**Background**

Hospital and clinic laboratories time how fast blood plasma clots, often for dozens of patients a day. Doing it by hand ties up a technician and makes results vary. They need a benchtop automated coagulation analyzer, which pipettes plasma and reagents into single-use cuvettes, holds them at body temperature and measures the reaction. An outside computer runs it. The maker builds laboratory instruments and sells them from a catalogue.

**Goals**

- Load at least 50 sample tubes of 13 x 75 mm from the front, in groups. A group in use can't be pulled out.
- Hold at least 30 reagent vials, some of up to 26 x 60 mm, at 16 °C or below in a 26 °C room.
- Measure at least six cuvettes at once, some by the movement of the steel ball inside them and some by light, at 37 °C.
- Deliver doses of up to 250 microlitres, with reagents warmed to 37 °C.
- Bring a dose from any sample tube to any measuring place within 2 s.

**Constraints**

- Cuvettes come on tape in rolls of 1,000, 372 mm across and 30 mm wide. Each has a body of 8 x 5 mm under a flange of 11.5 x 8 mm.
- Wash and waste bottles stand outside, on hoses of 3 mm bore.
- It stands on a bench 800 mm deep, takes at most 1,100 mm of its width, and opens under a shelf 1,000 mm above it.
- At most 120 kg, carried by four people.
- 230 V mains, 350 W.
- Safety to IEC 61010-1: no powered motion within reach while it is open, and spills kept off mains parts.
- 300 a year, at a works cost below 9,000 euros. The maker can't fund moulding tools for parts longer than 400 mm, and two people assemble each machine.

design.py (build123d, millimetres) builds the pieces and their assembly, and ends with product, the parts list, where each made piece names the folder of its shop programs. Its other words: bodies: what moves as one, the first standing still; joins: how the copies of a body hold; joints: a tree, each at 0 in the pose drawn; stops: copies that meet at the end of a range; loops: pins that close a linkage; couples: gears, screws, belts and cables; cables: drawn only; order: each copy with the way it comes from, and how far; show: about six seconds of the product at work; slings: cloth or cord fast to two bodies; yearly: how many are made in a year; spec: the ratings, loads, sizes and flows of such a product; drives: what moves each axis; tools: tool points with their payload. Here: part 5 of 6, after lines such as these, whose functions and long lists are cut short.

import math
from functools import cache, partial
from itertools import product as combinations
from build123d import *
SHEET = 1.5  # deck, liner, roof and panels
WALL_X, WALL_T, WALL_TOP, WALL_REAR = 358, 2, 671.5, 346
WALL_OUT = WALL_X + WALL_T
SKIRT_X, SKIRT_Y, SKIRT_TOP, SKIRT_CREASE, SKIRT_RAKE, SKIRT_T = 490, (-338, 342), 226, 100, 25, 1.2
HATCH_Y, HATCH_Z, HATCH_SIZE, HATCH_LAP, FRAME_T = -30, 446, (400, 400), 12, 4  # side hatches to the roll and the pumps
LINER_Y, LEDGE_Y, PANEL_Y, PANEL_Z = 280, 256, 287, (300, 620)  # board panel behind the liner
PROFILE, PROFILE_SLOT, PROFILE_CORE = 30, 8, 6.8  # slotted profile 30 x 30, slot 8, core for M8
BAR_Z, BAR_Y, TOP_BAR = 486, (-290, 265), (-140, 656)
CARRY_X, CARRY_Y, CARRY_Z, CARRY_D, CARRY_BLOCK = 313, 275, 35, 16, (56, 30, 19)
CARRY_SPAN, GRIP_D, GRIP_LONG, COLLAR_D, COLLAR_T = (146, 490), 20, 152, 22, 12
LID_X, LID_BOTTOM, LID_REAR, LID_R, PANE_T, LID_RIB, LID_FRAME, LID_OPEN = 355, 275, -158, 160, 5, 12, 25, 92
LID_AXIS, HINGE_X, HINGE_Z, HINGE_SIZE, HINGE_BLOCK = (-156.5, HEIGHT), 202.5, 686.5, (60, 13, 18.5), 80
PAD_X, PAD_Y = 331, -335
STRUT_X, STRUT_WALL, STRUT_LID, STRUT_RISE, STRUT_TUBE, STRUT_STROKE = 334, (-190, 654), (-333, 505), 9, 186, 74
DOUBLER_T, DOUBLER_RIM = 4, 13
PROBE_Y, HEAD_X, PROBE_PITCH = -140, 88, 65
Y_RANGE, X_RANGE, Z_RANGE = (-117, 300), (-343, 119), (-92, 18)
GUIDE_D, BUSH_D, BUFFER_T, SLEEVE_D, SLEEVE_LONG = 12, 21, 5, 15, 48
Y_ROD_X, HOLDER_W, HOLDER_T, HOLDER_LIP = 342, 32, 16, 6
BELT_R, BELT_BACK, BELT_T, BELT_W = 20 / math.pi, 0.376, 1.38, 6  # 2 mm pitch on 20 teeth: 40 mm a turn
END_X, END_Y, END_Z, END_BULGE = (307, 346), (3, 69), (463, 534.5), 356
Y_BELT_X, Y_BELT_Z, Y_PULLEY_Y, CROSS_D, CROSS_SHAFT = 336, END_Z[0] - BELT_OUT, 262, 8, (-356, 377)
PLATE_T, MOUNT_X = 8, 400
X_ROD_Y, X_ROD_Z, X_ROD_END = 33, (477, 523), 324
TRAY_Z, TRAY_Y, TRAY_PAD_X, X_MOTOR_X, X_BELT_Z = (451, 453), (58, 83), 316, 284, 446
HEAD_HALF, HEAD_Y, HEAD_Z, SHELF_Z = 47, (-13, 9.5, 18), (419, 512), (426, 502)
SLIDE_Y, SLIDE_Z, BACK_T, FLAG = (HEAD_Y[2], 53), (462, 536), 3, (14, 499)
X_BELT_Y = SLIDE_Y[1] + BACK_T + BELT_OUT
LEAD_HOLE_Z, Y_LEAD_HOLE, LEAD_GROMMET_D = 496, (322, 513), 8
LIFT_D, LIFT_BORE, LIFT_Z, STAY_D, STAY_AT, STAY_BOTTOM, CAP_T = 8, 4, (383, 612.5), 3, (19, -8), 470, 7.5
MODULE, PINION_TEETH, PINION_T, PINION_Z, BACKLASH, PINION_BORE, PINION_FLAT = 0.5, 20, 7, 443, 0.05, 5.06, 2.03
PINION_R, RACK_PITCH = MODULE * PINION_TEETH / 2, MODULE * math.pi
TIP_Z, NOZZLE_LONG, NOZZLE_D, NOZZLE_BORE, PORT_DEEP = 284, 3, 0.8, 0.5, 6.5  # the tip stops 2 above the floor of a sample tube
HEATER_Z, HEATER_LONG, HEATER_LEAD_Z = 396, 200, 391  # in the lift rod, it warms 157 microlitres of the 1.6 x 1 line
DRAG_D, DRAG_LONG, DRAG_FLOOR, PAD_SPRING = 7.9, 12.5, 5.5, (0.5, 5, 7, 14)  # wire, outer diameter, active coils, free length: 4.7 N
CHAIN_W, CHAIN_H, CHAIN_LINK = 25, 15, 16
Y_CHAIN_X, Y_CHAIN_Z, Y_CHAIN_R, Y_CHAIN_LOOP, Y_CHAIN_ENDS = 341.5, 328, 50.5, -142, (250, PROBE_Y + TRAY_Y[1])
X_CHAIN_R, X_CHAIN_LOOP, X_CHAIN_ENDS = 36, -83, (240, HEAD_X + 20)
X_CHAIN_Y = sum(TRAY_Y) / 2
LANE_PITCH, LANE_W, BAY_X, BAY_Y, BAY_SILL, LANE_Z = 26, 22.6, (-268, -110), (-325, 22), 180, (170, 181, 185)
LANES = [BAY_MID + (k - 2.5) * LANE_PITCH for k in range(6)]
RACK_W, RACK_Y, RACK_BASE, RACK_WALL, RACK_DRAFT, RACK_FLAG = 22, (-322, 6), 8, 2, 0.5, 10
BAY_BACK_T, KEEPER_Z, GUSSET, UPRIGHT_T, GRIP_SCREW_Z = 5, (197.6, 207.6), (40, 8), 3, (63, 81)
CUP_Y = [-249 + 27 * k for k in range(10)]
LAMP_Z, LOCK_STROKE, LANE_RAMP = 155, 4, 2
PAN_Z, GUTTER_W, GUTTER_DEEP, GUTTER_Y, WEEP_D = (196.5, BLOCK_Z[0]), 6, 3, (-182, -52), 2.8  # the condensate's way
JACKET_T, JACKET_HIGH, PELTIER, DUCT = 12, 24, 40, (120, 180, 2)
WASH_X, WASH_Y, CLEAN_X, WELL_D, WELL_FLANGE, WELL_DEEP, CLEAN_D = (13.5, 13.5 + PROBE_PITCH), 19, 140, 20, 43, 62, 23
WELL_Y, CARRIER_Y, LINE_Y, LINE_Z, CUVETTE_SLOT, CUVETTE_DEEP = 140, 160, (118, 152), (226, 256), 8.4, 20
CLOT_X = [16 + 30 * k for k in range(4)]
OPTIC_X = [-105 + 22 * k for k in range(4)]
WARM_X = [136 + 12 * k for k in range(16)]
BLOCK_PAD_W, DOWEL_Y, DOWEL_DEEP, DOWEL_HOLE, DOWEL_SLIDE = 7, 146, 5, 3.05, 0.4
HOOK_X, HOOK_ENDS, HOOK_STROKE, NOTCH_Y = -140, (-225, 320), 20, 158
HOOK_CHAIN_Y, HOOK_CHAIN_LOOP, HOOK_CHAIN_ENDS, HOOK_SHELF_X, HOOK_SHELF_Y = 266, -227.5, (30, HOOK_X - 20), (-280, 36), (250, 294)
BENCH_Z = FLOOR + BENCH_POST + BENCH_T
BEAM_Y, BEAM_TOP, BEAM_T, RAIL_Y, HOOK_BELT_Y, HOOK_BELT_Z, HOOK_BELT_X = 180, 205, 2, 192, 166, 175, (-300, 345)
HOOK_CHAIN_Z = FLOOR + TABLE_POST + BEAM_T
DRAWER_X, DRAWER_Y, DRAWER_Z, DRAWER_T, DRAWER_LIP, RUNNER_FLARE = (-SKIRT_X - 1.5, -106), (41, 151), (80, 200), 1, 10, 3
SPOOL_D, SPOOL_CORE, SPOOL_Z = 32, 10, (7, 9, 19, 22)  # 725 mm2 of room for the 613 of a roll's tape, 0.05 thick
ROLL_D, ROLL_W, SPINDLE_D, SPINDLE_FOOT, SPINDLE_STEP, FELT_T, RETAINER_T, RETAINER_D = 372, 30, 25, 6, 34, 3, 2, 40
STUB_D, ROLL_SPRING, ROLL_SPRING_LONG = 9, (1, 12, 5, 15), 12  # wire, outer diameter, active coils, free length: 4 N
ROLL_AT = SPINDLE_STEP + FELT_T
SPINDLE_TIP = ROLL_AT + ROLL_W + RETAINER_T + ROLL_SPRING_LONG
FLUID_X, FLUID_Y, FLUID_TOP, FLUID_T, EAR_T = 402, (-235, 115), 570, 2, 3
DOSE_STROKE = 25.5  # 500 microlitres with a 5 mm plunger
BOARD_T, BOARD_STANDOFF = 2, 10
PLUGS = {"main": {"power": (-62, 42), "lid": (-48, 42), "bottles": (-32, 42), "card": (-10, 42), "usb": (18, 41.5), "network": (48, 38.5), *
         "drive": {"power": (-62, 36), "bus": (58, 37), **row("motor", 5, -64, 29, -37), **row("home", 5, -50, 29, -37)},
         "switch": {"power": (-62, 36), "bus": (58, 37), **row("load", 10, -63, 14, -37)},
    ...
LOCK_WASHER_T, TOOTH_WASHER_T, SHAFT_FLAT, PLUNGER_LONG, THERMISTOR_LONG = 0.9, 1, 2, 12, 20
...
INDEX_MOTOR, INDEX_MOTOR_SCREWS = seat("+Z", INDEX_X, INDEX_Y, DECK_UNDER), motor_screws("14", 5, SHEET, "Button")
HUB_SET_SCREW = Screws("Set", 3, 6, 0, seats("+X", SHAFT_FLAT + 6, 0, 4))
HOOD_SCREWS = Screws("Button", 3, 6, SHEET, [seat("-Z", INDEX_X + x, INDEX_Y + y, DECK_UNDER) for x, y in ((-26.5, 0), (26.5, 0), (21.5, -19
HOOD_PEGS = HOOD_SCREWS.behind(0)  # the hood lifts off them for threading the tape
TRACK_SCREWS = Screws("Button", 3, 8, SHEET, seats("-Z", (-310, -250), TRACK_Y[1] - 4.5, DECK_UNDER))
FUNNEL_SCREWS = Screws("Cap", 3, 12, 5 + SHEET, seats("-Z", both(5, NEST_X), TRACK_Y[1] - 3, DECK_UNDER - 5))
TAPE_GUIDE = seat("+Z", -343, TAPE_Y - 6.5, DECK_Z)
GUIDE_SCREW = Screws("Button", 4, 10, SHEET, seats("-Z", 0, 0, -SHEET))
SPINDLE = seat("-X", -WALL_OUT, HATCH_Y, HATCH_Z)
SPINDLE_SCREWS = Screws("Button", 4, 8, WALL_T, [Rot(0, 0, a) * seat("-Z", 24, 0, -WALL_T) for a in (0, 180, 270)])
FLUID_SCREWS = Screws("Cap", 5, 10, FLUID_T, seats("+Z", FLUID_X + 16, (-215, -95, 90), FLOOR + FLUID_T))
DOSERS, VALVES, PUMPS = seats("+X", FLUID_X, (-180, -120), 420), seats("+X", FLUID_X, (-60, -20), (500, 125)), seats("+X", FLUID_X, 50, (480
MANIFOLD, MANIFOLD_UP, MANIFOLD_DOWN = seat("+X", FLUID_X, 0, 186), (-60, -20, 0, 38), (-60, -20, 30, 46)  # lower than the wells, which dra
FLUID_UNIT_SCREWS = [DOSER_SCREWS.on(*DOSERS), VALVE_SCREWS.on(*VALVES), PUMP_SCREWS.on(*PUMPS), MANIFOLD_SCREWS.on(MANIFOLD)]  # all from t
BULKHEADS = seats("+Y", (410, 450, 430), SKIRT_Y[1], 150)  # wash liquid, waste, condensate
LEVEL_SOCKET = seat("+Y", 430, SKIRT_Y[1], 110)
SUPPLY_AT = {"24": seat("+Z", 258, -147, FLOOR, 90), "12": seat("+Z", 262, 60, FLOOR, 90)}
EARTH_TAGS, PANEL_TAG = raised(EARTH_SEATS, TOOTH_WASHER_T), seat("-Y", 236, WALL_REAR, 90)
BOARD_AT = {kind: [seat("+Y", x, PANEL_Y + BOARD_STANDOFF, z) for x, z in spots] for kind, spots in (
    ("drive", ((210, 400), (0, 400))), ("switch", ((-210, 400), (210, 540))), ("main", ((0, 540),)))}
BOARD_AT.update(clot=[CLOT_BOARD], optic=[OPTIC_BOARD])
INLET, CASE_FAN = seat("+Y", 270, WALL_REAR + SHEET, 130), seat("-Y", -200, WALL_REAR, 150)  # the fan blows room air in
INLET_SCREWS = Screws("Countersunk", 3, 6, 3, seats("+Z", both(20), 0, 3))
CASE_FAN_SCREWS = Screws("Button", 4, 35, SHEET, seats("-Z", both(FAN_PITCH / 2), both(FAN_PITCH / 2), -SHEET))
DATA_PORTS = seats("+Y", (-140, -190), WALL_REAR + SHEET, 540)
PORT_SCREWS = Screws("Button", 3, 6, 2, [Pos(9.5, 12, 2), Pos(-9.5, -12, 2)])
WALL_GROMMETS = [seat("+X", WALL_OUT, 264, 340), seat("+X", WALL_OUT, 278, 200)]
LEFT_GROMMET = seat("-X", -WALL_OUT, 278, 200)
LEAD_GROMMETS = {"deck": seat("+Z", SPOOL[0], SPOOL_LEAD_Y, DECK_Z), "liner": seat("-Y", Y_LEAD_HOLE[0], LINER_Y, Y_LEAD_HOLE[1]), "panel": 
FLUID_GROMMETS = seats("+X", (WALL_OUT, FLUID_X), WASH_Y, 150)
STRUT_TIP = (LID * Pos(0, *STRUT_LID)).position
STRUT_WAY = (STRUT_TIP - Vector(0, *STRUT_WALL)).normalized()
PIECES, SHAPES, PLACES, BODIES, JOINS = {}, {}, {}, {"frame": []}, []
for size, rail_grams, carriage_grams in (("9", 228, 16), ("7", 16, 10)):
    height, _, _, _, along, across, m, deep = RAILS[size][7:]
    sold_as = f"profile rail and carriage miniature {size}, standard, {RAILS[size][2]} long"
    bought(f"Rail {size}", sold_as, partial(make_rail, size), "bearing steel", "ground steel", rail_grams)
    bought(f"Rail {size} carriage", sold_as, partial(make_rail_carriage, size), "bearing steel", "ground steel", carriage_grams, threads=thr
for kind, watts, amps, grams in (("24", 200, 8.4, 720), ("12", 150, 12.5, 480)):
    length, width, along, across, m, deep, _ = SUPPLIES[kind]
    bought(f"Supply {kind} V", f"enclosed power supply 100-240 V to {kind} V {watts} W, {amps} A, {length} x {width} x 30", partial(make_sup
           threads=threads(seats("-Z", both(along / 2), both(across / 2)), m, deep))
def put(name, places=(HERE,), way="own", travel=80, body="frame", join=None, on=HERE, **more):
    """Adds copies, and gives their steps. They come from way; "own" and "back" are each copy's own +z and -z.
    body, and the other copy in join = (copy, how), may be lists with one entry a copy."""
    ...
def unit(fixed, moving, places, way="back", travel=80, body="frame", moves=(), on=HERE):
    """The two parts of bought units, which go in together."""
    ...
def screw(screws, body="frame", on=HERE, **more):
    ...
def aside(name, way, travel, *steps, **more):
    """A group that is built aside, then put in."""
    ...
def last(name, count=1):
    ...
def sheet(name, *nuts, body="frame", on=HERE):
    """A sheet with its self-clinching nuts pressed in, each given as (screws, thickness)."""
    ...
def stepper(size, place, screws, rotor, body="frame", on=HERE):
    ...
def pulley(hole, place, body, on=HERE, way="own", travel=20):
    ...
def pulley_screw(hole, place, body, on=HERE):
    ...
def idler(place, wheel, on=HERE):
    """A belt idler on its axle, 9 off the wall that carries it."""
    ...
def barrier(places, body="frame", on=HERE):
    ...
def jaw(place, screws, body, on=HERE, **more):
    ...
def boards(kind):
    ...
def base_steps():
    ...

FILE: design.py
def bay_steps():
    return aside("rack bay", "+Z", 120, put("Lane plate", way="+Z"), unit("Lock coil", "Lock pin", LOCKS, "back", 14, "frame", [f"lock {k + 1}" for k in range(6)]),
                 put("Bay side", [Pos(BAY_X[0] - SHEET, 0, 0)], "-X"), put("Bay side", [Pos(BAY_X[1], 0, 0)], "+X"), screw(BAY_SIDE_SCREWS),
                 aside("bay back", "+Y", 30, put("Bay back"), put("Wire bush", [at * seat("-Z", z=-BAY_BACK_T) for at in (*RACK_BARRIERS, LANE_LEAD)], travel=8, join=("Bay back-1", "glue")),
                       barrier(RACK_BARRIERS), put("Rack keeper", way="-Y", travel=20), screw(KEEPER_SCREWS),
                       put("Lane switch", LANE_SWITCHES, travel=20), screw(LANE_SWITCH_SCREWS.on(*LANE_SWITCHES))), screw(BAY_BACK_SCREWS), put("Lamp board", [LAMP_BOARD]), screw(LAMP_SCREWS)) + screw(LANE_SCREWS)


def cooler_steps():
    steps = aside("cooler duct", "+Z", 120, put("Cooler duct", join=("Base plate-1", "glue")), put("Grommet", [DUCT_GROMMET], travel=10))  # on a bead of sealant
    steps += aside("cooler", "+Z", 120, put("Cooler plate"), put("Heat sink", [COOL]), screw(SINK_SCREWS),
                   put("Thermistor", raised([SINK_PROBE], -THERMISTOR_LONG / 2), travel=12, join=("Heat sink-1", "glue")),
                   unit("Fan frame", "Fan rotor", COOLER_FANS, "own", 30, "frame", ["fan 1", "fan 2"]), screw(FAN_SCREWS.on(*COOLER_FANS)),
                   unit("Stirrer motor", "Stirrer magnet", STIRRERS, "own", 30, "frame", ["stirrer 1", "stirrer 2"]), screw(STIRRER_SCREWS.on(*STIRRERS)),
                   put("Thermoelectric cooler", PELTIERS, join=("Heat sink-1", "glue")),
                   aside("drain pan", "+Z", 40, put("Drain pan"), put("Jet fitting", [PAN_OUTLET], travel=7), put("Cooler mat", way="-Z", travel=20, join=("Drain pan-1", "glue"))),
                   put("Reagent block"), screw(CLAMP_SCREWS),
                   put("Thermistor", raised([COOLER_PROBE], -THERMISTOR_LONG), travel=22, join=("Reagent block-1", "glue")), put("Standoff 20", COVER_RESTS, travel=8),
                   *[put("Cooler jacket", raised([COOL], PAN_Z[0] + k * JACKET_HIGH), join=("Reagent block-1", "glue")) for k in range(3)])
    return steps + screw(COOLER_SCREWS)


def line_steps():
    steps = put("Waste chute") + screw(CHUTE_SCREWS)
    steps += aside("feed nest", "+Z", 40, put("Feed nest"), put("Cuvette sensor", [NEST_EYE], travel=18, join=("Feed nest-1", "glue"))) + screw(NEST_SCREWS)
    steps += put("Block pad", [Pos(at.position.X, 0, 0) for dowels in DOWELS.values() for at in dowels], travel=20)
    steps += aside("clot block", "+Z", 40, put("Clot block"), put("Drive coil", DRIVE_COILS, "+Z", 20, join=("Clot block-1", "glue")), put("Sense coil", SENSE_COILS, travel=12, join=("Clot block-1", "glue")))
    steps += aside("optic block", "+Z", 40, put("Optic block"), put("Photometer lamp", EYES[-1], "-Z", 24, join=("Optic block-1", "glue")), put("Photosensor", EYES[1], "-Z", 24, join=("Optic block-1", "glue")))
    heated = (["Optic block-1", "Clot block-1", "Incubator-1", "Incubator-1"], "glue")
    steps += put("Incubator") + put("Heating foil", FOILS, travel=10, join=heated) + put("Thermistor", raised(BLOCK_PROBES, -THERMISTOR_LONG), travel=22, join=heated)
    for screws in BLOCK_SCREWS.values():
        steps += screw(screws)
    loaded = [(CLOT_X[1], "Clot block-1"), (OPTIC_X[2], "Optic block-1"), (WARM_X[0], "Incubator-1"), (WARM_X[1], "Incubator-1")]
    return steps + boards("clot") + boards("optic") + put("Cuvette", [Pos(x, WELL_Y, LINE_Z[1]) for x, _ in loaded], travel=25, join=([on for _, on in loaded], "rests"))


def hook_steps():
    shift = Pos(HOOK_X - HOOK_RAIL.position.X, 0, 0)
    steps = put("Hook belt", [seat("-Y", HOOK_BELT_X[0], HOOK_BELT_Y, HOOK_BELT_Z)], in_place="wound")
    steps += aside("hook shelf", "+Z", 40, sheet("Hook shelf", (CHAIN_SCREWS.on(HOOK_CHAIN_SEATS[0]), BEAM_T))) + screw(HOOK_SHELF_SCREWS)
    (rail,), (runner,) = put("Rail 9", [HOOK_RAIL]), put("Rail 9 carriage", [shift * HOOK_RAIL], body="hook")
    carriage = aside("hook carriage", "+Z", 60, put("Hook carriage", [HOOK], body="hook"), put("Wire bush", [CARRIAGE_LEAD], travel=8, body="hook", join=("Hook carriage-1", "glue"), on=HOOK),
                     aside("stroke motor", "-Z", 26, unit("Stepper 11", "Stepper 11 shaft", [CROSS_MOTOR], "back", 26, "hook", ["stroke rotor"], HOOK),
                           put("Pinion", raised([CROSS_MOTOR], STEPPERS["11"][8] - PINION_T), "+Z", 10, "stroke rotor", ("Stepper 11 shaft-1", "glue"), HOOK)),
                     screw(CROSS_MOTOR_SCREWS.on(CROSS_MOTOR), "hook", HOOK))
    steps += aside("line bench", "+Z", 200, put("Line bench"), put("Block dowel", raised(sum(DOWELS.values(), []), -DOWEL_DEEP), "+Z", 10, join=("Line bench-1", "press")),
                   put("Cuvette sensor", [FULL_EYE], travel=10, join=("Line bench-1", "glue")),
                   put("Drawer switch", [DRAWER_SWITCH], travel=20), screw(LID_SWITCH_SCREWS.on(DRAWER_SWITCH)),
                   [{**rail, "put": rail["put"] + runner["put"]}], screw(HOOK_RAIL_SCREWS), screw(HOOK_STOPS), carriage, screw(CARRIAGE_SCREWS, "hook", HOOK),
                   unit("Rail 7", "Rail 7 carriage", [CROSS_RAIL], "own", 20, "hook", ["hook blade"], HOOK), screw(CROSS_RAIL_SCREWS, "hook", HOOK), screw(CROSS_STOPS, "hook", HOOK),
                   aside("belt anvil", "-Z", 30, put("Belt anvil", [HOOK], body="hook"), put("Flag pin", raised([HOOK_FLAG], -13), travel=14, body="hook", join=("Belt anvil-1", "press"), on=HOOK)),
                   put("Cuvette carrier", [HOOK], body="hook"), screw(CARRIER_SCREWS, "hook", HOOK),
                   put("Hook rack", [HOOK], body="hook blade"), put("Cuvette hook", [HOOK], body="hook blade"), screw(BLADE_SCREWS, "hook blade", HOOK)) + screw(BENCH_SCREWS)
    steps += jaw(HOOK_JAW, JAW_SCREWS.on(HOOK_JAW), "hook", HOOK, path=[[0, 0, -12], [0, -60, 0], [-400, 0, 0]])
    steps += put("Hook chain", [Pos(HOOK_CHAIN_LOOP, HOOK_CHAIN_Y, HOOK_CHAIN_Z)], in_place="threaded")
    return steps + screw(CHAIN_SCREWS.on(HOOK_CHAIN_SEATS[0])) + screw(CHAIN_SCREWS.on(HOOK_CHAIN_SEATS[1]), "hook")


def deck_steps():
    wheel, spool = INDEX_MOTOR * Pos(0, 0, 4.5), SPOOL_MOTOR * Pos(0, 0, 5)
    jets = [well * at for well in WASH_WELLS for at in (seat("+X", WELL_D / 2, 0, -25), seat("-Z", z=-WELL_DEEP))]
    deck = sheet("Deck", *[(screws, SHEET) for screws in (DECK_SCREWS, LEDGE_SCREWS, WELL_SCREWS.on(*WASH_WELLS), FEED_SCREWS)])
    return aside("deck", "+Z", 450, deck, put("Lead grommet", [LEAD_GROMMETS["deck"]], travel=10), put("Wash well", WASH_WELLS), screw(WELL_SCREWS.on(*WASH_WELLS)), put("Jet fitting", jets, travel=7),
                 put("Feed track"), screw(TRACK_SCREWS), put("Drop funnel", way="-Z", travel=20), screw(FUNNEL_SCREWS),
                 stepper("14", INDEX_MOTOR, INDEX_MOTOR_SCREWS, "index"), put("Index wheel", [wheel], body="index"), screw(HUB_SET_SCREW.on(wheel), "index"),
                 put("Hood peg", HOOD_PEGS), screw(HOOD_SCREWS),
                 put("Feed bracket"), screw(FEED_SCREWS), stepper("14", SPOOL_MOTOR, SPOOL_MOTOR_SCREWS, "spool"), put("Tape spool", [spool], body="spool"), screw(HUB_SET_SCREW.on(spool), "spool"),
                 put("Spool flange", raised([spool], SPOOL_Z[2]), travel=6, body="spool", join=("Tape spool-1", "press")),
                 put("Tape guide", [TAPE_GUIDE]), screw(GUIDE_SCREW.on(TAPE_GUIDE))) + screw(DECK_SCREWS)


def head_steps():
    steps = put("Head body", [HEAD], body="head") + put("Drag pad", DRAG_PADS, travel=15, body="head", on=HEAD) + put("Pad spring", raised(DRAG_PADS, DRAG_FLOOR), travel=15, body="head", on=HEAD)
    steps += aside("head slide", "+Y", 30, put("Head slide", [HEAD], body="head"),
                   put("Ball bush", outside(HEAD_HALF - 30, X_ROD_Y, X_ROD_Z), "own", 32, "head", ("Head slide-1", "glue"), HEAD)) + screw(SLIDE_SCREWS, "head", HEAD)
    for k, motor in enumerate(Z_MOTORS):
        steps += stepper("14", motor, Z_MOTOR_SCREWS, f"lift rotor {k + 1}", "head", HEAD)
    steps += put("Lift bush", [lift * at for lift in LIFTS for at in (seat("+Z", z=HEAD_Z[1]), seat("-Z", z=HEAD_Z[0]))], "own", 12, "head", ("Head body-1", "press"), HEAD)
    steps += put("Stay bush", raised(STAYS, HEAD_Z[1]), "own", 6, "head", ("Head body-1", "press"), HEAD)
    steps += put("Board spacer", raised(LEVEL_SCREWS.places, -LEVEL_SCREWS.grip), "own", 20, "head", on=HEAD) + put("Level board", [LEVEL_BOARD], "own", 20, "head", on=HEAD) + screw(LEVEL_SCREWS, "head", HEAD)
    for k, (lift, stay, cap) in enumerate(zip(LIFTS, STAYS, CAPS)):
        body = f"probe {k + 1}"
        steps += aside(f"lift {k + 1}", "+Z", 135, put("Lift cap", [cap], body=body, on=HEAD), put("Stay rod", [stay], "-Z", 10, body, (last("Lift cap"), "glue"), HEAD),
                       put("Lift rod", [lift], "-Z", 10, body, on=HEAD), screw(CAP_SET_SCREW.on(cap), body, HEAD),
                       put("Probe heater", raised([lift], HEATER_Z), "-Z", HEATER_LONG + 20, body, (last("Lift rod"), "glue"), HEAD))
        steps += put("Pinion", raised([Z_MOTORS[k]], STEPPERS["14"][8] - PINION_T), "own", 25, f"lift rotor {k + 1}", (last("Stepper 14 shaft", 2)[k], "glue"), HEAD)
        steps += aside(body, "-Z", 20, put("Probe holder", [lift], body=body, on=HEAD), put("Probe needle", [lift], "-Z", 20, body, (last("Probe holder"), "glue"), HEAD),
                       put("Probe nozzle", raised([lift], TIP_Z), "-Z", 10, body, (last("Probe needle"), "weld"), HEAD),
                       put("Line fitting", raised([lift], LIFT_Z[0]), "+Z", 25, body, on=HEAD)) + screw(PROBE_SCREW.on(lift), body, HEAD)
    return (steps + put("Flag pin", [seat("+X", HEAD_HALF - 12, *FLAG)], "own", 14, "head", ("Head body-1", "press"), HEAD) + put("Head cover", [HEAD], "-Y", 40, "head") + screw(COVER_SCREWS, "head", HEAD)
            + put("Head back plate", [HEAD], "+Y", 10, "head") + screw(BACK_SCREWS, "head", HEAD)
            + put("Lead bush", [seat("+Y", 0, SLIDE_Y[1] + BACK_T, LEAD_HOLE_Z)], "own", 6, "head", ("Head back plate-1", "glue"), HEAD) + put("Pressure sensor", [SENSOR], body="head", on=HEAD) + screw(SENSOR_SCREWS.on(SENSOR), "head", HEAD))


def gantry_steps():
    steps = aside("head", "+Z", 80, head_steps()) + put("X rod", seats("+X", -X_ROD_END, X_ROD_Y, X_ROD_Z), "+X", 500, "bridge", on=BRIDGE)
    steps += put("Buffer ring", [seat("+X", END_X[0] - SLEEVE_LONG - BUFFER_T, X_ROD_Y, X_ROD_Z[1]), seat("-X", BUFFER_T - END_X[0], X_ROD_Y, X_ROD_Z[1])], "own", 80, "bridge", ("X rod-2", "press"), BRIDGE)
    steps += put("Buffer sleeve", [seat("+X", END_X[0] - SLEEVE_LONG, X_ROD_Y, X_ROD_Z[1])], "own", 80, "bridge", on=BRIDGE)
    for (s, outward, _), name in zip(SIDES, ("Right bridge end", "Left bridge end")):
        steps += aside(name.lower(), outward, 25, put(name, [BRIDGE], body="bridge"),
                       put("Long ball bush", [seat("+Y", s * Y_ROD_X, sum(END_Y) / 2 - 28.5, BAR_Z)], "own", 65, "bridge", (name + "-1", "glue"), BRIDGE))
    drive = X_MOTOR * Pos(0, 0, TRAY_Z[1] - X_BELT_Z + PULLEY_BELT) * Rot(180, 0, 0)
    steps += screw(X_ROD_SCREWS, "bridge", BRIDGE) + put("Flag pin", raised([Y_FLAG], -10), "own", 12, "bridge", ("Right bridge end-1", "press"), BRIDGE)
    steps += put("Tray spacer", raised(TRAY_SEATS, -TRAY_SCREWS.grip), "own", 10, "bridge", on=BRIDGE)
    tray = sheet("Bridge tray", (CHAIN_SCREWS.on(BRIDGE.inverse() * X_CHAIN_SEATS[0], BRIDGE.inverse() * Y_CHAIN_SEATS[1]), TRAY_Z[1] - TRAY_Z[0]), body="bridge", on=BRIDGE)
    steps += aside("bridge tray", "-Z", 70, tray, stepper("17", X_MOTOR, X_MOTOR_SCREWS, "x rotor", "bridge", BRIDGE),
                   pulley(5, drive, "x rotor", BRIDGE, "-Z"), pulley_screw(5, drive, "x rotor", BRIDGE))
    steps += unit("Idler race", "Idler wheel", TRAY_SEATS[1:2], "own", 12, "bridge", ["x idler"], BRIDGE)
    steps += screw(Screws("Cap", 5, 35, 22, raised(TRAY_SEATS[1:2], IDLER_W)), "bridge", BRIDGE) + screw(Screws("Cap", 5, 25, TRAY_SCREWS.grip, TRAY_SEATS[:1] + TRAY_SEATS[2:]), "bridge", BRIDGE)
    steps += put("X belt", [Pos(-TRAY_PAD_X, X_BELT_Y, X_BELT_Z)], body="bridge", on=BRIDGE, in_place="wound") + jaw(X_JAW, X_JAW_SCREWS, "head", HEAD)
    steps += put("X chain", [Pos(X_CHAIN_LOOP, X_CHAIN_Y, TRAY_Z[1])], "+Y", 40, "bridge", on=BRIDGE) + screw(CHAIN_SCREWS.on(X_CHAIN_SEATS[0]), "bridge") + screw(CHAIN_SCREWS.on(X_CHAIN_SEATS[1]), "head")
    studs = BARRIER_SCREWS.on(X_BARRIER)
    steps += aside("motor housing", "+Z", 80, put("Motor housing", [BRIDGE], body="bridge"), put("Barrier stud", raised(studs.places, -studs.grip - SHEET), "back", 10, "bridge", ("Motor housing-1", "press"), BRIDGE),
                   put("Light barrier", [X_BARRIER], "own", 10, "bridge", on=BRIDGE), put("Nut M3", [at * Rot(0, 0, 30) for at in studs.places], "own", 15, "bridge", on=BRIDGE)) + screw(HOUSING_SCREWS, "bridge", BRIDGE)
    steps += put("Y rod", seats("+Y", (Y_ROD_X, -Y_ROD_X), BAR_Y[0] + PROFILE / 2 + 2.5, BAR_Z), "+Y", 400)
    steps += put("Buffer ring", [holder * seat("+Y", 0, HOLDER_T) for holder in HOLDERS], "back", 25, join=(["Y rod-1", "Y rod-2"] * 2, "press"))
    steps += put("Rod holder", HOLDERS[:2], "-Y", 20) + put("Rod holder", HOLDERS[2:], "+Y", 20) + screw(HOLDER_SET_SCREW.on(*HOLDERS)) + barrier([HOLDERS[2] * Y_BARRIER])
    return aside("gantry", "+Z", 400, steps) + screw(HOLDER_WALL_SCREWS)

def y_drive_steps():
    pulleys = [seat(inward, s * (Y_BELT_X + PULLEY_BELT), Y_PULLEY_Y, Y_BELT_Z, 90) for s, _, inward in SIDES]
    steps = []
    for k, (front, rear) in enumerate(zip(IDLER_PLATES, BEARING_PLATES)):
        steps += aside(f"y idler {k + 1}", SIDES[k][2], 40, put("Idler plate", [front]), idler(front * Pos(0, 0, PLATE_T), f"y idler {k + 1}"))
        steps += aside(f"y bearing {k + 1}", SIDES[k][2], 40, put("Bearing plate", [rear]), unit("Bearing outer ring", "Bearing inner ring", raised([rear], PLATE_T - 5), "own", 8, "frame", ["y rotor"]))
        JOINS.append([last("Bearing outer ring"), last("Bearing plate"), "glue"])
    steps += screw(IDLER_PLATE_SCREWS.on(*IDLER_PLATES)) + screw(BEARING_PLATE_SCREWS.on(*BEARING_PLATES)) + put("Pulley shim", raised(BEARING_PLATES, PLATE_T), "own", 10, "y rotor")
    steps += put("Pulley 8", pulleys, "own", 20, "y rotor") + put("Cross shaft", [seat("+X", CROSS_SHAFT[0], Y_PULLEY_Y, Y_BELT_Z)], "+X", 740, "y rotor")
    JOINS.extend([ring, "Cross shaft-1", "glue"] for ring in last("Bearing inner ring", 2))
    return steps + pulley_screw(8, pulleys[0], "y rotor") + pulley_screw(8, pulleys[1], "y rotor")


def y_belt_steps():
    steps = put("Coupling", [COUPLING * Rot(0, 0, 90)], "own", 15, "y rotor") + aside("y motor", "+X", 30, sheet("Motor mount", (MOUNT_SCREWS, WALL_T), (Y_MOTOR_SCREWS.on(Y_MOTOR), WALL_T)), stepper("23", Y_MOTOR, Y_MOTOR_SCREWS, "y rotor"))
    steps += screw(MOUNT_SCREWS, path=[[-7, 0, 0], [0, -150, 0], [-60, 0, 0]]) + screw(COUPLING_SCREWS.on(COUPLING * Rot(0, 0, 90)), "y rotor", travel=100) + put("Y belt", seats("+X", (Y_BELT_X, -Y_BELT_X), -Y_PULLEY_Y, Y_BELT_Z), in_place="wound")
    for (s, _, _), place in zip(SIDES, Y_JAWS):
        steps += jaw(place, JAW_SCREWS.on(place), "bridge", BRIDGE, path=[[0, 0, -25], [-s * 100, 0, 0], [0, -100, 0]])
    return (steps + put("Y chain", [seat("+Z", Y_CHAIN_X, Y_CHAIN_LOOP, Y_CHAIN_Z, 90)], in_place="threaded")
            + screw(CHAIN_SCREWS.on(Y_CHAIN_SEATS[0])) + screw(CHAIN_SCREWS.on(Y_CHAIN_SEATS[1]), "bridge"))


def frame_steps():
    nuts = [at * Pos(0, 0, -LINER_SCREWS.grip - 2.5) * Rot(0, 0, 90) for at in LINER_SCREWS.places]
    steps = []
    for z in (370, 570):
        steps += put("Slot nut", [at for at in nuts if abs(at.position.Z - z) < 1], "+Z", 250)
    for (s, _, _), name, more in zip(SIDES, ("Right wall", "Left wall"), ([(SHELF_SCREWS, WALL_T)], [])):
        rear = [Screws(screws.head, screws.m, screws.length, screws.grip, [at for at in screws.places if s * at.position.X > 0]) for screws in (REAR_SCREWS, ROOF_REAR_SCREWS)]
        steps += aside(name.lower(), "+Z", 650, sheet(name, *[(screws, WALL_T) for screws in rear], *more))
    return steps + screw(WALL_SCREWS) + put("Grommet", WALL_GROMMETS + FLUID_GROMMETS[:1] + [LEFT_GROMMET], travel=10)


def upper_frame_steps():
    steps = put("Roll spindle", [SPINDLE]) + screw(SPINDLE_SCREWS.on(SPINDLE)) + put("Rear liner", way="+Z", travel=450) + screw(LEDGE_SCREWS) + put("Lead grommet", [LEAD_GROMMETS["liner"]], travel=10)
    steps += aside("board panel", "+Z", 450, put("Board panel"), put("Lead grommet", [LEAD_GROMMETS["panel"]], travel=10), boards("drive"), boards("switch"), boards("main")) + screw(LINER_SCREWS)
    steps += aside("chain shelf", "-X", 80, sheet("Chain shelf", (CHAIN_SCREWS.on(Y_CHAIN_SEATS[0]), WALL_T))) + screw(SHELF_SCREWS)
    steps += y_drive_steps() + put("Crossbar", seats("+Z", 0, BAR_Y, BAR_Z), "+Z", 250) + screw(FRONT_BAR_SCREWS) + screw(REAR_BAR_SCREWS)
    steps += gantry_steps() + y_belt_steps()
    clamps = HINGE_BLOCK_SCREWS.on(*HINGES)
    nuts = raised(clamps.places, -clamps.grip - 2.5)
    steps += aside("top bar", "+Z", 80, put("Crossbar", [Pos(0, *TOP_BAR)]), put("Slot nut", nuts[1:2], "-X", 200), put("Slot nut", nuts[:1], "-X", 200), put("Slot nut", nuts[2:3], "+X", 200),
                   put("Slot nut", nuts[3:], "+X", 200), put("Hinge block", HINGES), screw(clamps))
    steps += put("Strut doubler", way="+X", travel=20) + put("Strut doubler", [Pos(-2 * WALL_OUT - DOUBLER_T, 0, 0)], "-X", 20) + screw(TOP_BAR_SCREWS)
    return steps + put("Strut boss", inside(WALL_X, *STRUT_WALL), travel=20) + screw(BOSS_SCREWS)


def side_steps():
    steps = aside("fluid panel", "+X", 150, sheet("Fluid panel", *[(screws, FLUID_T) for screws in FLUID_UNIT_SCREWS]),
                  unit("Doser body", "Doser plunger", DOSERS, "own", 50, "frame", ["piston 1", "piston 2"]), put("Valve", VALVES), put("Manifold", [MANIFOLD]),
                  unit("Pump body", "Pump rotor", PUMPS, "own", 50, "frame", ["pump 1", "pump 2"]), *map(screw, FLUID_UNIT_SCREWS), put("Grommet", FLUID_GROMMETS[1:], travel=10)) + screw(FLUID_SCREWS)
    steps += put("Drag washer", raised([SPINDLE], SPINDLE_STEP), join=("Roll spindle-1", "glue"))
    steps += put("Cuvette roll", raised([SPINDLE], ROLL_AT), body="roll") + put("Roll retainer", raised([SPINDLE], ROLL_AT + ROLL_W))
    steps += put("Roll spring", raised([SPINDLE], SPINDLE_TIP - ROLL_SPRING_LONG), travel=15) + put("Thumb screw", raised([SPINDLE], SPINDLE_TIP), travel=15)
    panel_nuts = [at * seat("-Z", z=-SKIRT_T) for at in (*BULKHEADS, LEVEL_SOCKET)]
    steps += aside("right skirt", "+X", 150, put("Right skirt"), put("Bulkhead union", BULKHEADS, travel=20), put("Level socket", [LEVEL_SOCKET], travel=20), put("Panel nut", panel_nuts, travel=20))
    steps += put("Left skirt", way="-X", travel=150) + screw(SKIRT_SCREWS)
    for k, ((_, outward, inward), name) in enumerate(zip(SIDES, ("Right shell", "Left shell"))):
        shell = name + "-1"
        steps += aside(name.lower(), outward, 160, put(name), put("Hatch frame", [HATCH_FRAMES[k]], inward, 150, join=(shell, "glue")), put("Shell lug", LUGS[3 * k:3 * k + 3], inward, 20, join=(shell, "glue")),
                       put("Hatch magnet", [HATCHES[k] * Pos(*at, -FRAME_T) for at in MAGNET_AT], outward, 10, join=(last("Hatch frame"), "glue")),
                       put("Hatch switch", [HATCH_SWITCHES[k]], travel=20), put("Washer M3", LID_SWITCH_SCREWS.places, travel=8, on=HATCH_SWITCHES[k]), screw(HATCH_SWITCH_SCREWS.on(HATCH_SWITCHES[k])))
        catches, hatch = last("Hatch magnet", 4), put("Hatch", [HATCHES[k]], travel=10)
        steps += aside(name.lower().replace("shell", "hatch"), outward, 10, hatch, put("Hatch magnet", [HATCH_SWITCH_MAGNETS[k]], inward, 10, join=(last("Hatch"), "glue")))
        JOINS.extend([last("Hatch"), magnet, "magnet"] for magnet in catches)
    return steps + screw(LUG_SCREWS)


def cover_steps():
    bosses = [CARD_BOARD * at * Pos(0, 0, -9.9) for at in board_holes("card")]
    steps = aside("apron", "-Y", 100, put("Apron"), put("Apron rib", RIBS[:2], "+Y", 60, join=("Apron-1", "glue")), put("Light pipe", raised(LAMPS, -14), travel=16, join=("Apron-1", "glue")),
                  aside("switch rib", "+Y", 60, put("Apron rib", RIBS[2:], join=("Apron-1", "glue")), put("Lid switch", [RIBS[2] * LID_SWITCH], travel=20), screw(LID_SWITCH_SCREWS.on(RIBS[2] * LID_SWITCH))),
                  put("Card boss", bosses, join=("Apron-1", "glue")), put("Card board", [CARD_BOARD]), screw(Screws("Button", 3, 8, BOARD_T, raised(bosses, 9.9 + BOARD_T)))) + screw(RIB_SCREW.on(*RIBS))
    steps += aside("rear panel", "+Y", 60, sheet("Rear panel", (INLET_SCREWS.on(INLET), SHEET)), put("Earth stud", raised([PANEL_TAG], -SHEET), "back", 12, join=("Rear panel-1", "press")),
                   put("Earth tag", [PANEL_TAG], travel=12), put("Lock washer", raised([PANEL_TAG], 1), travel=12), put("Nut M4", raised([PANEL_TAG], 1 + LOCK_WASHER_T), travel=12),
                   put("Mains inlet", [INLET], travel=40), screw(INLET_SCREWS.on(INLET)), put("USB port", DATA_PORTS[:1], travel=30), put("Network port", DATA_PORTS[1:], travel=30),
                   screw(PORT_SCREWS.on(*DATA_PORTS)), put("Nut M3", PORT_SCREWS.on(*DATA_PORTS).behind(SHEET), travel=6), unit("Fan frame", "Fan rotor", [CASE_FAN], "own", 30, "frame", ["fan 3"]), screw(CASE_FAN_SCREWS.on(CASE_FAN)),
                   put("Nut M4", FAN_SCREWS.on(CASE_FAN).places, travel=12)) + screw(REAR_SCREWS)
    return steps + put("Roof", way="+Z") + screw(ROOF_SCREWS) + screw(ROOF_REAR_SCREWS)


def lid_steps():
    steps = put("Lid front bar", [LID], body="lid") + put("Lid rear bar", [LID], body="lid") + put("Right lid rib", [LID], "+X", 20, "lid") + put("Left lid rib", [LID], "-X", 20, "lid")
    steps += screw(LID_FRAME_SCREWS, "lid", LID) + put("Lid magnet", raised([LID_MAGNET], -MAGNET_DEEP), "own", 22, "lid", ("Lid front bar-1", "glue"), LID)
    steps += put("Lid pane", [LID], (0, 1, 1), 60, "lid")
    JOINS.extend(["Lid pane-1", name + "-1", "glue"] for name in ("Lid front bar", "Lid rear bar", "Right lid rib", "Left lid rib"))
    steps += put("Lid pad", seats("+Z", both(PAD_X), PAD_Y, LID_BOTTOM), "back", 10, "lid", ("Lid front bar-1", "glue"), LID)
    mortise = tuple(round(v, 4) + 0.0 for v in Plane(LID).y_dir)
    for place in HINGES:
        (leaf,), (fixed,) = put("Hinge leaf", [place], mortise, 20, "lid", on=LID), put("Hinge body", [place], mortise, 20)
        steps.append({**leaf, "put": leaf["put"] + fixed["put"]})
    steps = aside("lid", "-Y", 60, steps, screw(HINGE_LID_SCREWS.on(*HINGES), "lid", LID)) + screw(HINGE_FIXED_SCREWS.on(*HINGES))
    for k, (s, _, inward) in enumerate(SIDES):
        line = Plane((s * STRUT_X, *STRUT_WALL), x_dir=Vector(-s, 0, 0).cross(STRUT_WAY), z_dir=STRUT_WAY).location
        parts = (put("Ball stud", [seat(inward, s * (STRUT_X + STRUT_RISE), *STRUT_WALL)], inward, 20) + put("Gas spring tube", [line], inward, 20, f"strut tube {k + 1}")
                 + put("Gas spring rod", [line], inward, 20, f"strut rod {k + 1}") + put("Ball stud", LID_STUDS.places[k:k + 1], inward, 20, "lid", on=LID))
        steps.append({"put": [copy for step in parts for copy in step["put"]], "path": [[-s * 30, 0, 0], [0, -350, -100]]})
    return steps


def loose_steps():
    steps = put("Cleaning cup", [CLEAN_CUP], travel=45, join=("Deck-1", "rests")) + put("Reagent cover", path=[[0, 0, 6], [0, -400, 0]]) + aside(
        "waste drawer", "-X", 400, put("Waste drawer", body="drawer"), put("Hatch magnet", [DRAWER_KEY], travel=10, body="drawer", join=("Waste drawer-1", "glue")))
    steps += put("Index hood", travel=30) + put("Line cover", path=[[0, 0, 25], [0, -190, 0], [0, 0, -16], [0, -400, 0]], join=("Deck-1", "rests"))
    JOINS.extend(["Reagent cover-1", rest, "rests"] for rest in last("Standoff 20", 4))
    JOINS.extend(["Index hood-1", peg, "rests"] for peg in last("Hood peg", 3))
    for k, place in enumerate(RACKS):
        rack = f"rack {k + 1}"
        steps += aside(rack, "-Y", 380, put("Rack", [place], body=rack), put("Blue rack grip" if k == 5 else "Rack grip", [place * RACK_GRIP], "-Y", 20, rack), screw(GRIP_SCREWS.on(RACK_GRIP), rack, place))
    return steps


ORDER = (base_steps() + bay_steps() + cooler_steps() + hook_steps() + line_steps() + frame_steps() + deck_steps() + upper_frame_steps()
         + side_steps() + cover_steps() + lid_steps() + loose_steps())

# ================================================================ how it moves
JOINTS, STOPS, COUPLES, DRIVES = [], [], [], []
TURN = 360 / (2 * math.pi)


def joint(name, kind, on, place, span=None, moves=None, **more):
    """A joint about or along a place's own z."""
    JOINTS.append({"name": name, "type": kind, "on": on, "moves": moves or name, "at": tuple(place.position), "axis": tuple(round(v, 5) for v in Plane(place).z_dir), **({"range": span} if span else {}), **more})


def copy_in(body, name):
    return next(copy for copy in BODIES[body] if copy.rpartition("-")[0] == name)


def place_of(copy):
    name, _, number = copy.rpartition("-")
    return PLACES[name][int(number) - 1]


def ends(name, span, low, high):
    STOPS.extend({"joint": name, "at": at, "between": pair} for at, pair in zip(span, (low, high)) if pair)


def drive(name, moving, fixed, rated, peak, speed):
    DRIVES.append({"joint": name, "by": [f"{fixed}-{moving.rpartition('-')[2]}", moving], "rated": rated, "peak": peak, "speed": speed})


def rotor(name, size, on):
    shaft = copy_in(name, f"Stepper {size} shaft")
    joint(name, "hinge", on, place_of(shaft))
    return shaft


def belt_axis(name, size, on, rated, peak, speed, sign, carried, belts):
    """A stepper that pulls a slide by belts, each given as (belt, pulley, idler's body)."""
    drive(name, rotor(name + " rotor", size, on), f"Stepper {size}", rated, peak, speed)
    COUPLES.append({"follows": name + " rotor", "drive": name, "ratio": sign * TURN / BELT_R, "between": [belts[0][1], copy_in(carried, "Belt jaw")], "belt": belts[0][0]})
    for belt, wheel, other in belts:
        joint(other, "hinge", on, place_of(copy_in(other, "Idler wheel")))
        COUPLES.append({"follows": other, "drive": name + " rotor", "between": [copy_in(other, "Idler wheel"), wheel], "belt": belt})


joint("y", "slide", "frame", seat("+Y", Y_ROD_X, PROBE_Y + X_ROD_Y, BAR_Z), Y_RANGE, "bridge")
ends("y", Y_RANGE, ["Right bridge end-1", "Buffer ring-3"], ["Right bridge end-1", "Buffer ring-5"])
# Rated forces are those at full speed, a third to a half of the motors' holding torque. The lifts home first, then X, then Y; the controller keeps the probes away from the feeder.
belt_axis("y", "23", "frame", 52, 130, 500, 1, "bridge", [(f"Y belt-{k}", f"Pulley 8-{k}", f"y idler {k}") for k in (1, 2)])
joint("x", "slide", "bridge", HEAD * seat("+X", 0, X_ROD_Y, X_ROD_Z[1]), X_RANGE, "head")
ends("x", X_RANGE, ["Head slide-1", "Buffer ring-2"], ["Head slide-1", "Buffer ring-1"])
belt_axis("x", "17", "bridge", 26, 60, 600, -1, "head", [("X belt-1", copy_in("x rotor", "Pulley 5"), "x idler")])


def over(probe, x, y):
    """The gantry's joints with that probe above x, y."""
    return {"x": x - HEAD_X + (PROBE_PITCH if probe == 1 else -PROBE_PITCH) / 2, "y": y - PROBE_Y}


for k, sign in ((1, -1), (2, 1)):
    joint(f"z{k}", "slide", "head", HEAD * LIFTS[k - 1] * Pos(0, 0, PINION_Z), Z_RANGE, f"probe {k}", after=over(k, LANES[3], CUP_Y[4]))
    ends(f"z{k}", Z_RANGE, [f"Lift cap-{k}", f"Lift bush-{2 * k - 1}"], [f"Probe holder-{k}", f"Lift bush-{2 * k}"])
    drive(f"z{k}", rotor(f"lift rotor {k}", "14", "head"), "Stepper 14", 18, 34, 300)
    COUPLES.append({"follows": f"lift rotor {k}", "drive": f"z{k}", "ratio": sign * TURN / PINION_R, "between": [copy_in(f"lift rotor {k}", "Pinion"), f"Lift rod-{k}"]})
HOOK_RANGE = tuple(x - HOOK_X for x in HOOK_ENDS)
joint("hook", "slide", "frame", seat("+X", HOOK_X, RAIL_Y, BENCH_Z + 5), HOOK_RANGE)
ends("hook", HOOK_RANGE, ["Rail 9 carriage-1", "Cap screw M3x5-1"], ["Rail 9 carriage-1", "Cap screw M3x5-2"])
belt_axis("hook", "17", "frame", 26, 60, 200, -1, "hook", [("Hook belt-1", copy_in("hook rotor", "Pulley 5"), "hook idler")])
joint("stroke", "slide", "hook", HOOK * seat("+Y", *CROSS_RAIL.position), both(HOOK_STROKE), "hook blade")
ends("stroke", both(HOOK_STROKE), *(["Rail 7 carriage-1", copy] for copy in [copy for copy in BODIES["hook"] if copy.startswith("Cap screw M3x5-")][-2:]))
drive("stroke", rotor("stroke rotor", "11", "hook"), "Stepper 11", 6, 11, 100)  # it homes on its rear stop
COUPLES.append({"follows": "stroke rotor", "drive": "stroke", "ratio": TURN / PINION_R, "between": [copy_in("stroke rotor", "Pinion"), "Hook rack-1"]})
for name, speed in (("index", 90), ("spool", 360)):  # the index creeps, 31 mm/s, until the nest's sensor sees a cuvette; the spool runs on a low current, and slips when the tape is taut
    drive(name, rotor(name, "14", "frame"), "Stepper 14", 0.09, 0.18, speed)
joint("roll", "hinge", "frame", place_of("Cuvette roll-1"), holds_by=["Drag washer-1", "Cuvette roll-1"])
for k in (1, 2):
    joint(f"piston {k}", "slide", "frame", DOSERS[k - 1] * seat("+Y", 0, 0, 21), (0, DOSE_STROKE))
    ends(f"piston {k}", (0, DOSE_STROKE), *[[f"Doser plunger-{k}", f"Doser body-{k}"]] * 2)
    drive(f"piston {k}", f"Doser plunger-{k}", "Doser body", 60, 120, 20)
for name, moving, fixed, count, rated, speed in (("pump", "Pump rotor", "Pump body", 2, 0.08, 1800), ("stirrer", "Stirrer magnet", "Stirrer motor", 2, 0.002, 3600), ("fan", "Fan rotor", "Fan frame", 3, 0.003, 16000)):
    for k in range(1, count + 1):
        joint(f"{name} {k}", "hinge", "frame", place_of(f"{moving}-{k}"))
        drive(f"{name} {k}", f"{moving}-{k}", fixed, rated, 2 * rated, speed)
RACK_RANGE = (0, RACK_Y[1] + RACK_FLAG - BAY_Y[0])
for k in range(1, 7):
    joint(f"rack {k}", "slide", "frame", RACKS[k - 1] * seat("-Y"), RACK_RANGE, comes_out=True, lifts_off=True)  # once clear of the keeper, it only rests in its lane
    ends(f"rack {k}", RACK_RANGE, [f"Rack-{k}", "Lane plate-1"], None)
    joint(f"lock {k}", "slide", "frame", LOCKS[k - 1], (0, LOCK_STROKE))
    ends(f"lock {k}", (0, LOCK_STROKE), *[[f"Lock pin-{k}", f"Lock coil-{k}"]] * 2)
    drive(f"lock {k}", f"Lock pin-{k}", "Lock coil", 1, 3, 100)
CARRY_RANGE = (0, CARRY_X - CARRY_BLOCK[0] / 2 - CARRY_SPAN[0])
for k, place in enumerate(CARRIERS, 1):
    joint(f"carrying bar {k}", "slide", "frame", place * seat("+X", CARRY_X, 0, CARRY_Z), CARRY_RANGE)  # the round bar can also turn in its block
    ends(f"carrying bar {k}", CARRY_RANGE, [f"Bar grip-{k}", f"Bar block-{k}"], [f"Bar collar-{k}", f"Bar block-{k}"])
DRAWER_RANGE = (0, DRAWER_X[1] - RUNNERS[0].position.X)
joint("drawer", "slide", "frame", seat("-X", -300, sum(DRAWER_Y) / 2, DRAWER_Z[0]), DRAWER_RANGE, comes_out=True)  # the stop's magnet holds it shut
ends("drawer", DRAWER_RANGE, ["Waste drawer-1", "Drawer stop-1"], None)
joint("lid", "hinge", "frame", seat("+X", 0, *LID_AXIS), (0, LID_OPEN), holds_by=["Gas spring tube-1", "Gas spring rod-1"])
ends("lid", (0, LID_OPEN), ["Gas spring rod-1", "Gas spring tube-1"], ["Lid pad-1", "Apron-1"])
LOOPS = []
for k, (s, _, _) in enumerate(SIDES, 1):
    joint(f"strut tube {k}", "hinge", "frame", seat("+X", s * STRUT_X, *STRUT_WALL), (-20, 120))
    joint(f"strut rod {k}", "slide", f"strut tube {k}", place_of(f"Gas spring rod-{k}"), (-STRUT_STROKE, 0))
    LOOPS.append({"between": [f"strut rod {k}", "lid"], "at": (s * STRUT_X, STRUT_TIP.Y, STRUT_TIP.Z), "axis": WAYS["+X"]})

# Rails: mains 100-240 V through the fused inlet switch to both supplies. The inlet's earth has a screw of its own on the base plate; so have the bonds to the supplies and the rear panel.
#   24 V, 8.4 A (Supply 24 V): main board (3 A fuse, and on to the bus), both drive boards (5 A fuse each), switch board 2.
#   12 V, 12.5 A (Supply 12 V): switch board 1. Each load of a switch board has its fuse: 5 A on loads 1 and 2, 1 A on the others.   5 V, 1 A: made on each board.
# Bus: one cable from main to each board, with 24 V, ground, the RS-485 pair and RUN.
# Stop: the switches of the lid, both hatches, the drawer and the six lanes, in series, feed RUN; with any of them open all ten stepper drivers sleep
#   and switch board 2 cuts both hose pumps, while heating and cooling go on. Motion starts again only on the computer's command.
# Drive board 1, motor and home plugs 1-5: Y (set to 1.5 A) and its barrier; X (1.5 A) and its barrier, by the Y chain;
#   both lifts (0.8 A), by both chains; doser 1 and its sensor.
# Drive board 2: doser 2 and its sensor; stroke (0.7 A), by the hook chain, and the drawer's sensor; hook (1.5 A) and its barrier; index and the nest's sensor;
#   spool (0.8 A) and the sensor of the full drawer.
# Switch board 1, loads 1-9: two coolers (4 A each), three fans, two stirrers, the thermistors of the cold block and of the heat sink.
# Switch board 2, loads 1-10: wash pump, drain pump, two probe valves, four heating foils with the thermistors in their blocks, two jet valves.
# Level board: each probe's heater, thermistor and screened needle wire by a coiled cord; the pressure sensor; both lifts' home sensors.
# Clot board: eight drive and eight sensing coils. Optic board: four lamps. Lamp board: six locks, six barriers.
# Main board: the loop of ten switches, the bottles' level socket, USB and network. Leads are tied to the chains' end links, the liquid lines also to the lifts' caps.
# Liquid: bottle, wash pump, manifold, and four valves that are shut without power: one to each doser and one to each well's jet. The pump runs only with a valve open.
#   With the jets shut it primes a doser and flushes its needle, 65 mL/min at 1.5 bar; with its valve shut the doser draws and gives through the needle.
#   A dose of reagent is drawn on into the heater behind an air gap, and waits there 4 s. Above 157 microlitres it is drawn in two portions, which takes 5.8 s for 250.
#   The wells run off to the manifold; the drain pump, set faster than the wash pump, empties it. The cooler's condensate runs out by a hose of its own.
CABLES = []
BEND, PLUG_HIGH = 3, BOARD_T + 3
MOTOR_D, SENSOR_D, BUS_D, POWER_D, HOSE_D, LINE_D = 3, 1.6, 4, 2.6, 5, 1.6
BOW_BACK, BOW_Z, BOW_R = 20, 600, 20  # the liquid lines' slack for the lifts' stroke lies in a bow behind the rods
ON_BOARD = {**BOARD_AT, "level": [HEAD * LEVEL_BOARD], "lamp": [LAMP_BOARD], "card": [CARD_BOARD]}


def spot(place, x=0, y=0, z=0):
    return tuple((place * Pos(x, y, z)).position)


def along(body, point, way):
    return [body, [round(v, 2) for v in point], [round(v, 3) for v in way]]


def route(d, way):
    """A cable's way through corners, each rounded to BEND diameters or to its fourth number. A body's name stands before the corners that it carries."""
    corners, through, body = [], [], "frame"
    for item in way:
        body = item if isinstance(item, str) else body
        corners += [] if isinstance(item, str) else [(body, Vector(item[:3]), item[3] if len(item) > 3 else BEND * d)]
    runs = [(b[1] - a[1]).normalized() for a, b in zip(corners, corners[1:])]
    for (body, corner, r), before, after in zip(corners, runs[:1] + runs, runs + runs[-1:]):
        reach = r * math.tan(math.radians(before.get_angle(after)) / 2)
        for point, heading in ((corner - before * reach, before), (corner + after * reach, after)):
            if not through or (point - Vector(through[-1][1])).length > 0.3:
                through.append(along(body, point, heading))
    return through


def cable(d, colour, *way):
    CABLES.append({"d": d, "finish": colour + " plastic", "through": route(d, way)})


def leads(width, *way, tail=(), colours=("red", "black")):
    """A lead and its return, side by side."""
    slant, through = Vector(1, 1, 1), route(width, way) + list(tail)
    for colour, side in zip(colours, both(width / 4)):
        beside = [along(body, Vector(point) + (slant - Vector(heading) * slant.dot(Vector(heading))).normalized() * side, heading) for body, point, heading in through]
        CABLES.append({"d": width / 2, "finish": colour + " plastic", "through": beside})


def plug(kind, name, board=0, pin=0):
    u, v = PLUGS[kind][name]
    return spot(ON_BOARD[kind][board], u + pin, v, BOARD_T - PLUG_HIGH if kind == "lamp" else PLUG_HIGH)


def socket(size, motor):
    side, length = STEPPERS[size][:2]
    return spot(motor, 0, -side / 2 - 2.5, 4.5 - length)


def drop(start, lane, z):
    """From a plug in the rear bay out to a lane, and up or down it."""
    return [start, (start[0], lane, start[2]), (start[0], lane, z)]


def forward(start, lane, x, z, y):
    """From the rear bay down, across, and forward through a window of the hook beam."""
    return [*drop(start, lane, z), (start[0], lane - 26, z), (x, lane - (26 if abs(x - start[0]) > 35 else 60), z), (x, y, z)]


def from_above(end, y, z):
    """Rises at y, and comes down on a plug of a lying board."""
    return [(end[0], y, z), (end[0], end[1], z), end]


def to_right(start, lane, dy, dz, x):
    """From the rear bay through the lower grommet to x."""
    _, y, z = WALL_GROMMETS[1].position
    return [*drop(start, lane, z + dz), (start[0], y + dy, z + dz), (x, y + dy, z + dz)]


def y_chain(i):
    """Through the Y chain, i beside its middle, and on behind the bridge."""
    x, front = Y_CHAIN_X + i, Y_CHAIN_LOOP - Y_CHAIN_R
    return [(x, Y_CHAIN_ENDS[0], CHAIN_LOW), (x, front, CHAIN_LOW, Y_CHAIN_R), "bridge", (x, front, CHAIN_HIGH, Y_CHAIN_R), (x, -39 + i, CHAIN_HIGH)]


def to_bridge(start, lane, i):
    return [*drop(start, lane, CHAIN_LOW), (Y_CHAIN_X - 2 + i, lane, CHAIN_LOW), (Y_CHAIN_X - 2 + i, LINER_Y - 2, CHAIN_LOW), *y_chain(i)]


def x_chain(i, exit_x):
    """From behind the bridge through the X chain, and out to exit_x on the head."""
    u, low, left = 1.3 * (i - 2.2), TRAY_Z[1] + CHAIN_H / 2, X_CHAIN_LOOP - X_CHAIN_R
    x, y = X_CHAIN_ENDS[0] + 14 + u, PROBE_Y + X_CHAIN_Y - u
    return [(x, -39 + i, CHAIN_HIGH), (x, -46, low), (x, y, low), (left, y, low, X_CHAIN_R), "head", (left, y, HEAD_HIGH, X_CHAIN_R), (exit_x, y, HEAD_HIGH)], y


CHAIN_LOW, CHAIN_HIGH, HEAD_HIGH = Y_CHAIN_Z + CHAIN_H / 2, Y_CHAIN_TOP + CHAIN_H / 2, X_CHAIN_TOP + CHAIN_H / 2


def mains_cables():
    terminal = lambda kind, k: spot(SUPPLY_AT[kind], SUPPLIES[kind][0] / 2 - 8, 9.5 * (k - SUPPLIES[kind][6] // 2), 19)
    tag, bond, link, twin = (spot(at, 0, 16, 2) for at in (*EARTH_TAGS, PANEL_TAG))
    cable(POWER_D, "#9ab81e", twin, (*twin[:2], 116), (twin[0], 328, 116), (link[0], 322, 116), (link[0], 322, link[2]), link)
    for k, (colour, u, v) in enumerate((("brown", -7, -16), ("blue", 7, -16), ("#9ab81e", 0, -12))):
        (x, y, z), near, far = spot(INLET, u, v, -32), terminal("12", k), terminal("24", k)
        if k == 2:
            cable(POWER_D, colour, (x, y, z), (x, 302, z), (tag[0], 302, z), (tag[0], 302, tag[2]), tag)
        start = [bond, (bond[0], 297, bond[2]), (bond[0], 297, 96), (x - 20, 200, 113)] if k == 2 else [(x, y, z), (x, 190, z)]
        cable(POWER_D, colour, *start, (near[0], near[1], start[-1][2]), near)
        cable(POWER_D, colour, near, (near[0], near[1], 109), (far[0], far[1], 109), far)
    for n, (kind, board, supply) in enumerate((("drive", 0, "24"), ("switch", 1, "24"), ("main", 0, "24"), ("drive", 1, "24"), ("switch", 0, "12"))):
        for colour, pin, k in (("red", -2, SUPPLIES[supply][6] - 2), ("black", 2, 3)):
            start, end, high, low, y = plug(kind, "power", board, pin), terminal(supply, k + n % 2), 225 + 3 * n, 103 + 2.7 * n, 314 - 3 * n + pin / 2
            across = [(end[0], y, high)] if abs(start[0] - end[0]) > 60 else []
            cable(POWER_D, colour, *drop(start, 338 + 3 * (n in (1, 2)), high), (start[0], y, high), *across, (end[0], y, low), (end[0], end[1], low), end)

def bus_cables():
    bus = lambda k: plug("main", f"bus {k}")
    for k, (kind, board, z) in enumerate((("switch", 1, 473), ("drive", 0, 468), ("drive", 1, 463), ("switch", 0, 468)), 1):
        end = plug(kind, "bus", board)
        cable(BUS_D, "grey", *drop(bus(k), 322, z), *drop(end, 322, z)[::-1])
    for k, kind, x in ((5, "clot", 61), (6, "optic", -66)):
        end = plug(kind, "bus")
        cable(BUS_D, "grey", *forward(bus(k), 325, x, 140, 150), (end[0], 38, 140), *from_above(end, 38, 248))
    way, y = x_chain(3, 122)
    end = plug("level", "bus")
    cable(MOTOR_D, "yellow", *to_bridge(bus(7), 328, 3), *way, (122, y, LEAD_HOLE_Z), (HEAD_X, y, LEAD_HOLE_Z), (HEAD_X, -150.5, LEAD_HOLE_Z), (HEAD_X, -150.5, end[2]), end)
    end = plug("lamp", "bus")
    cable(BUS_D, "grey", *forward(bus(8), 325, -72, 120, -304), (-72, -304, end[2]), (end[0], -304, end[2]), end)
    end = plug("card", "bus")
    cable(BUS_D, "grey", *forward(plug("main", "card"), 334, end[0], 122, -300), (end[0], -300, end[2]), end)
    loops = []  # out to each switch, and back
    for side in (-1, 1):
        start, end, (x, y, z), (_, lane, low) = plug("main", "lid", pin=1.25 * side), spot(RIBS[2] * LID_SWITCH, 0, -4, 5 + side), spot(HATCH_SWITCHES[1], side, -4, 5), LEFT_GROMMET.position
        to_lid = [*forward(start, 331, end[0], 122 + side, -290), (end[0], -290, 240 + side), (*end[:2], 240 + side), end]
        to_roll = [*drop(start, 331, low + side), (start[0], lane + 6, low + side), (-420 + side, lane + 6, low + side), (-420 + side, lane + 6, z), (x, y + 20, z), (x, y, z)]
        (x, y, z), way = spot(HATCH_SWITCHES[0], side, -4, 5), to_right(start, 331, 5, 0.6 * side - 6.2, 475 + side)
        to_pumps = [*way, (*way[-1][:2], z), (x, y + 20, z), (x, y, z)]
        x, y, z = spot(DRAWER_SWITCH, side, -4, 5)
        to_drawer = [*forward(start, 331, -50 + side, 112 + side, y), (-50 + side, y, z), (x, y, z)]
        (x, _, z), near, far = LANE_LEAD.position, spot(LANE_SWITCHES[-1], -8, -5.9, 3.2), spot(LANE_SWITCHES[0], 8, -5.9, 3.2)
        to_racks = [*forward(start, 331, -46 + side, 130 + side, 34), (-104 + side, 34, 130 + side), (-104 + side, 34, z + side), (x, 34, z + side)]
        to_racks += [near] if side < 0 else [(x, 20, z + side), (far[0], 20, z + side), far]
        loops.append([to_lid, to_roll, to_pumps, to_drawer, to_racks])
    (first, *outs), (*backs, final) = loops
    for colour, way in (("red", first), *[("yellow", back[:1:-1] + out[2:]) for back, out in zip(backs, outs)], ("black", final)):
        cable(SENSOR_D / 2, colour, *way)
    for here, after in zip(LANE_SWITCHES, LANE_SWITCHES[1:]):
        (x, y, z), end = spot(here, -8, -5.9, 3.2), spot(after, 8, -5.9, 3.2)
        cable(SENSOR_D / 2, "yellow", (x, y, z), (x, y + 2.7, z), (end[0], y + 2.7, z), end)
    x, y, z = spot(LEVEL_SOCKET, z=-9)
    cable(MOTOR_D, "black", *to_right(plug("main", "bottles"), 334, 5.5, -3, x), (x, WALL_GROMMETS[1].position.Y + 5.5, z), (x, y, z))
    for name, port, z in zip(("usb", "network"), DATA_PORTS, (622, 628)):
        (x, _, _), end = plug("main", name), spot(port, z=-22)
        cable(4, "grey", (x, 307, 590), (x, 307, z), (end[0], 307, z), (end[0], 307, end[2]), end)
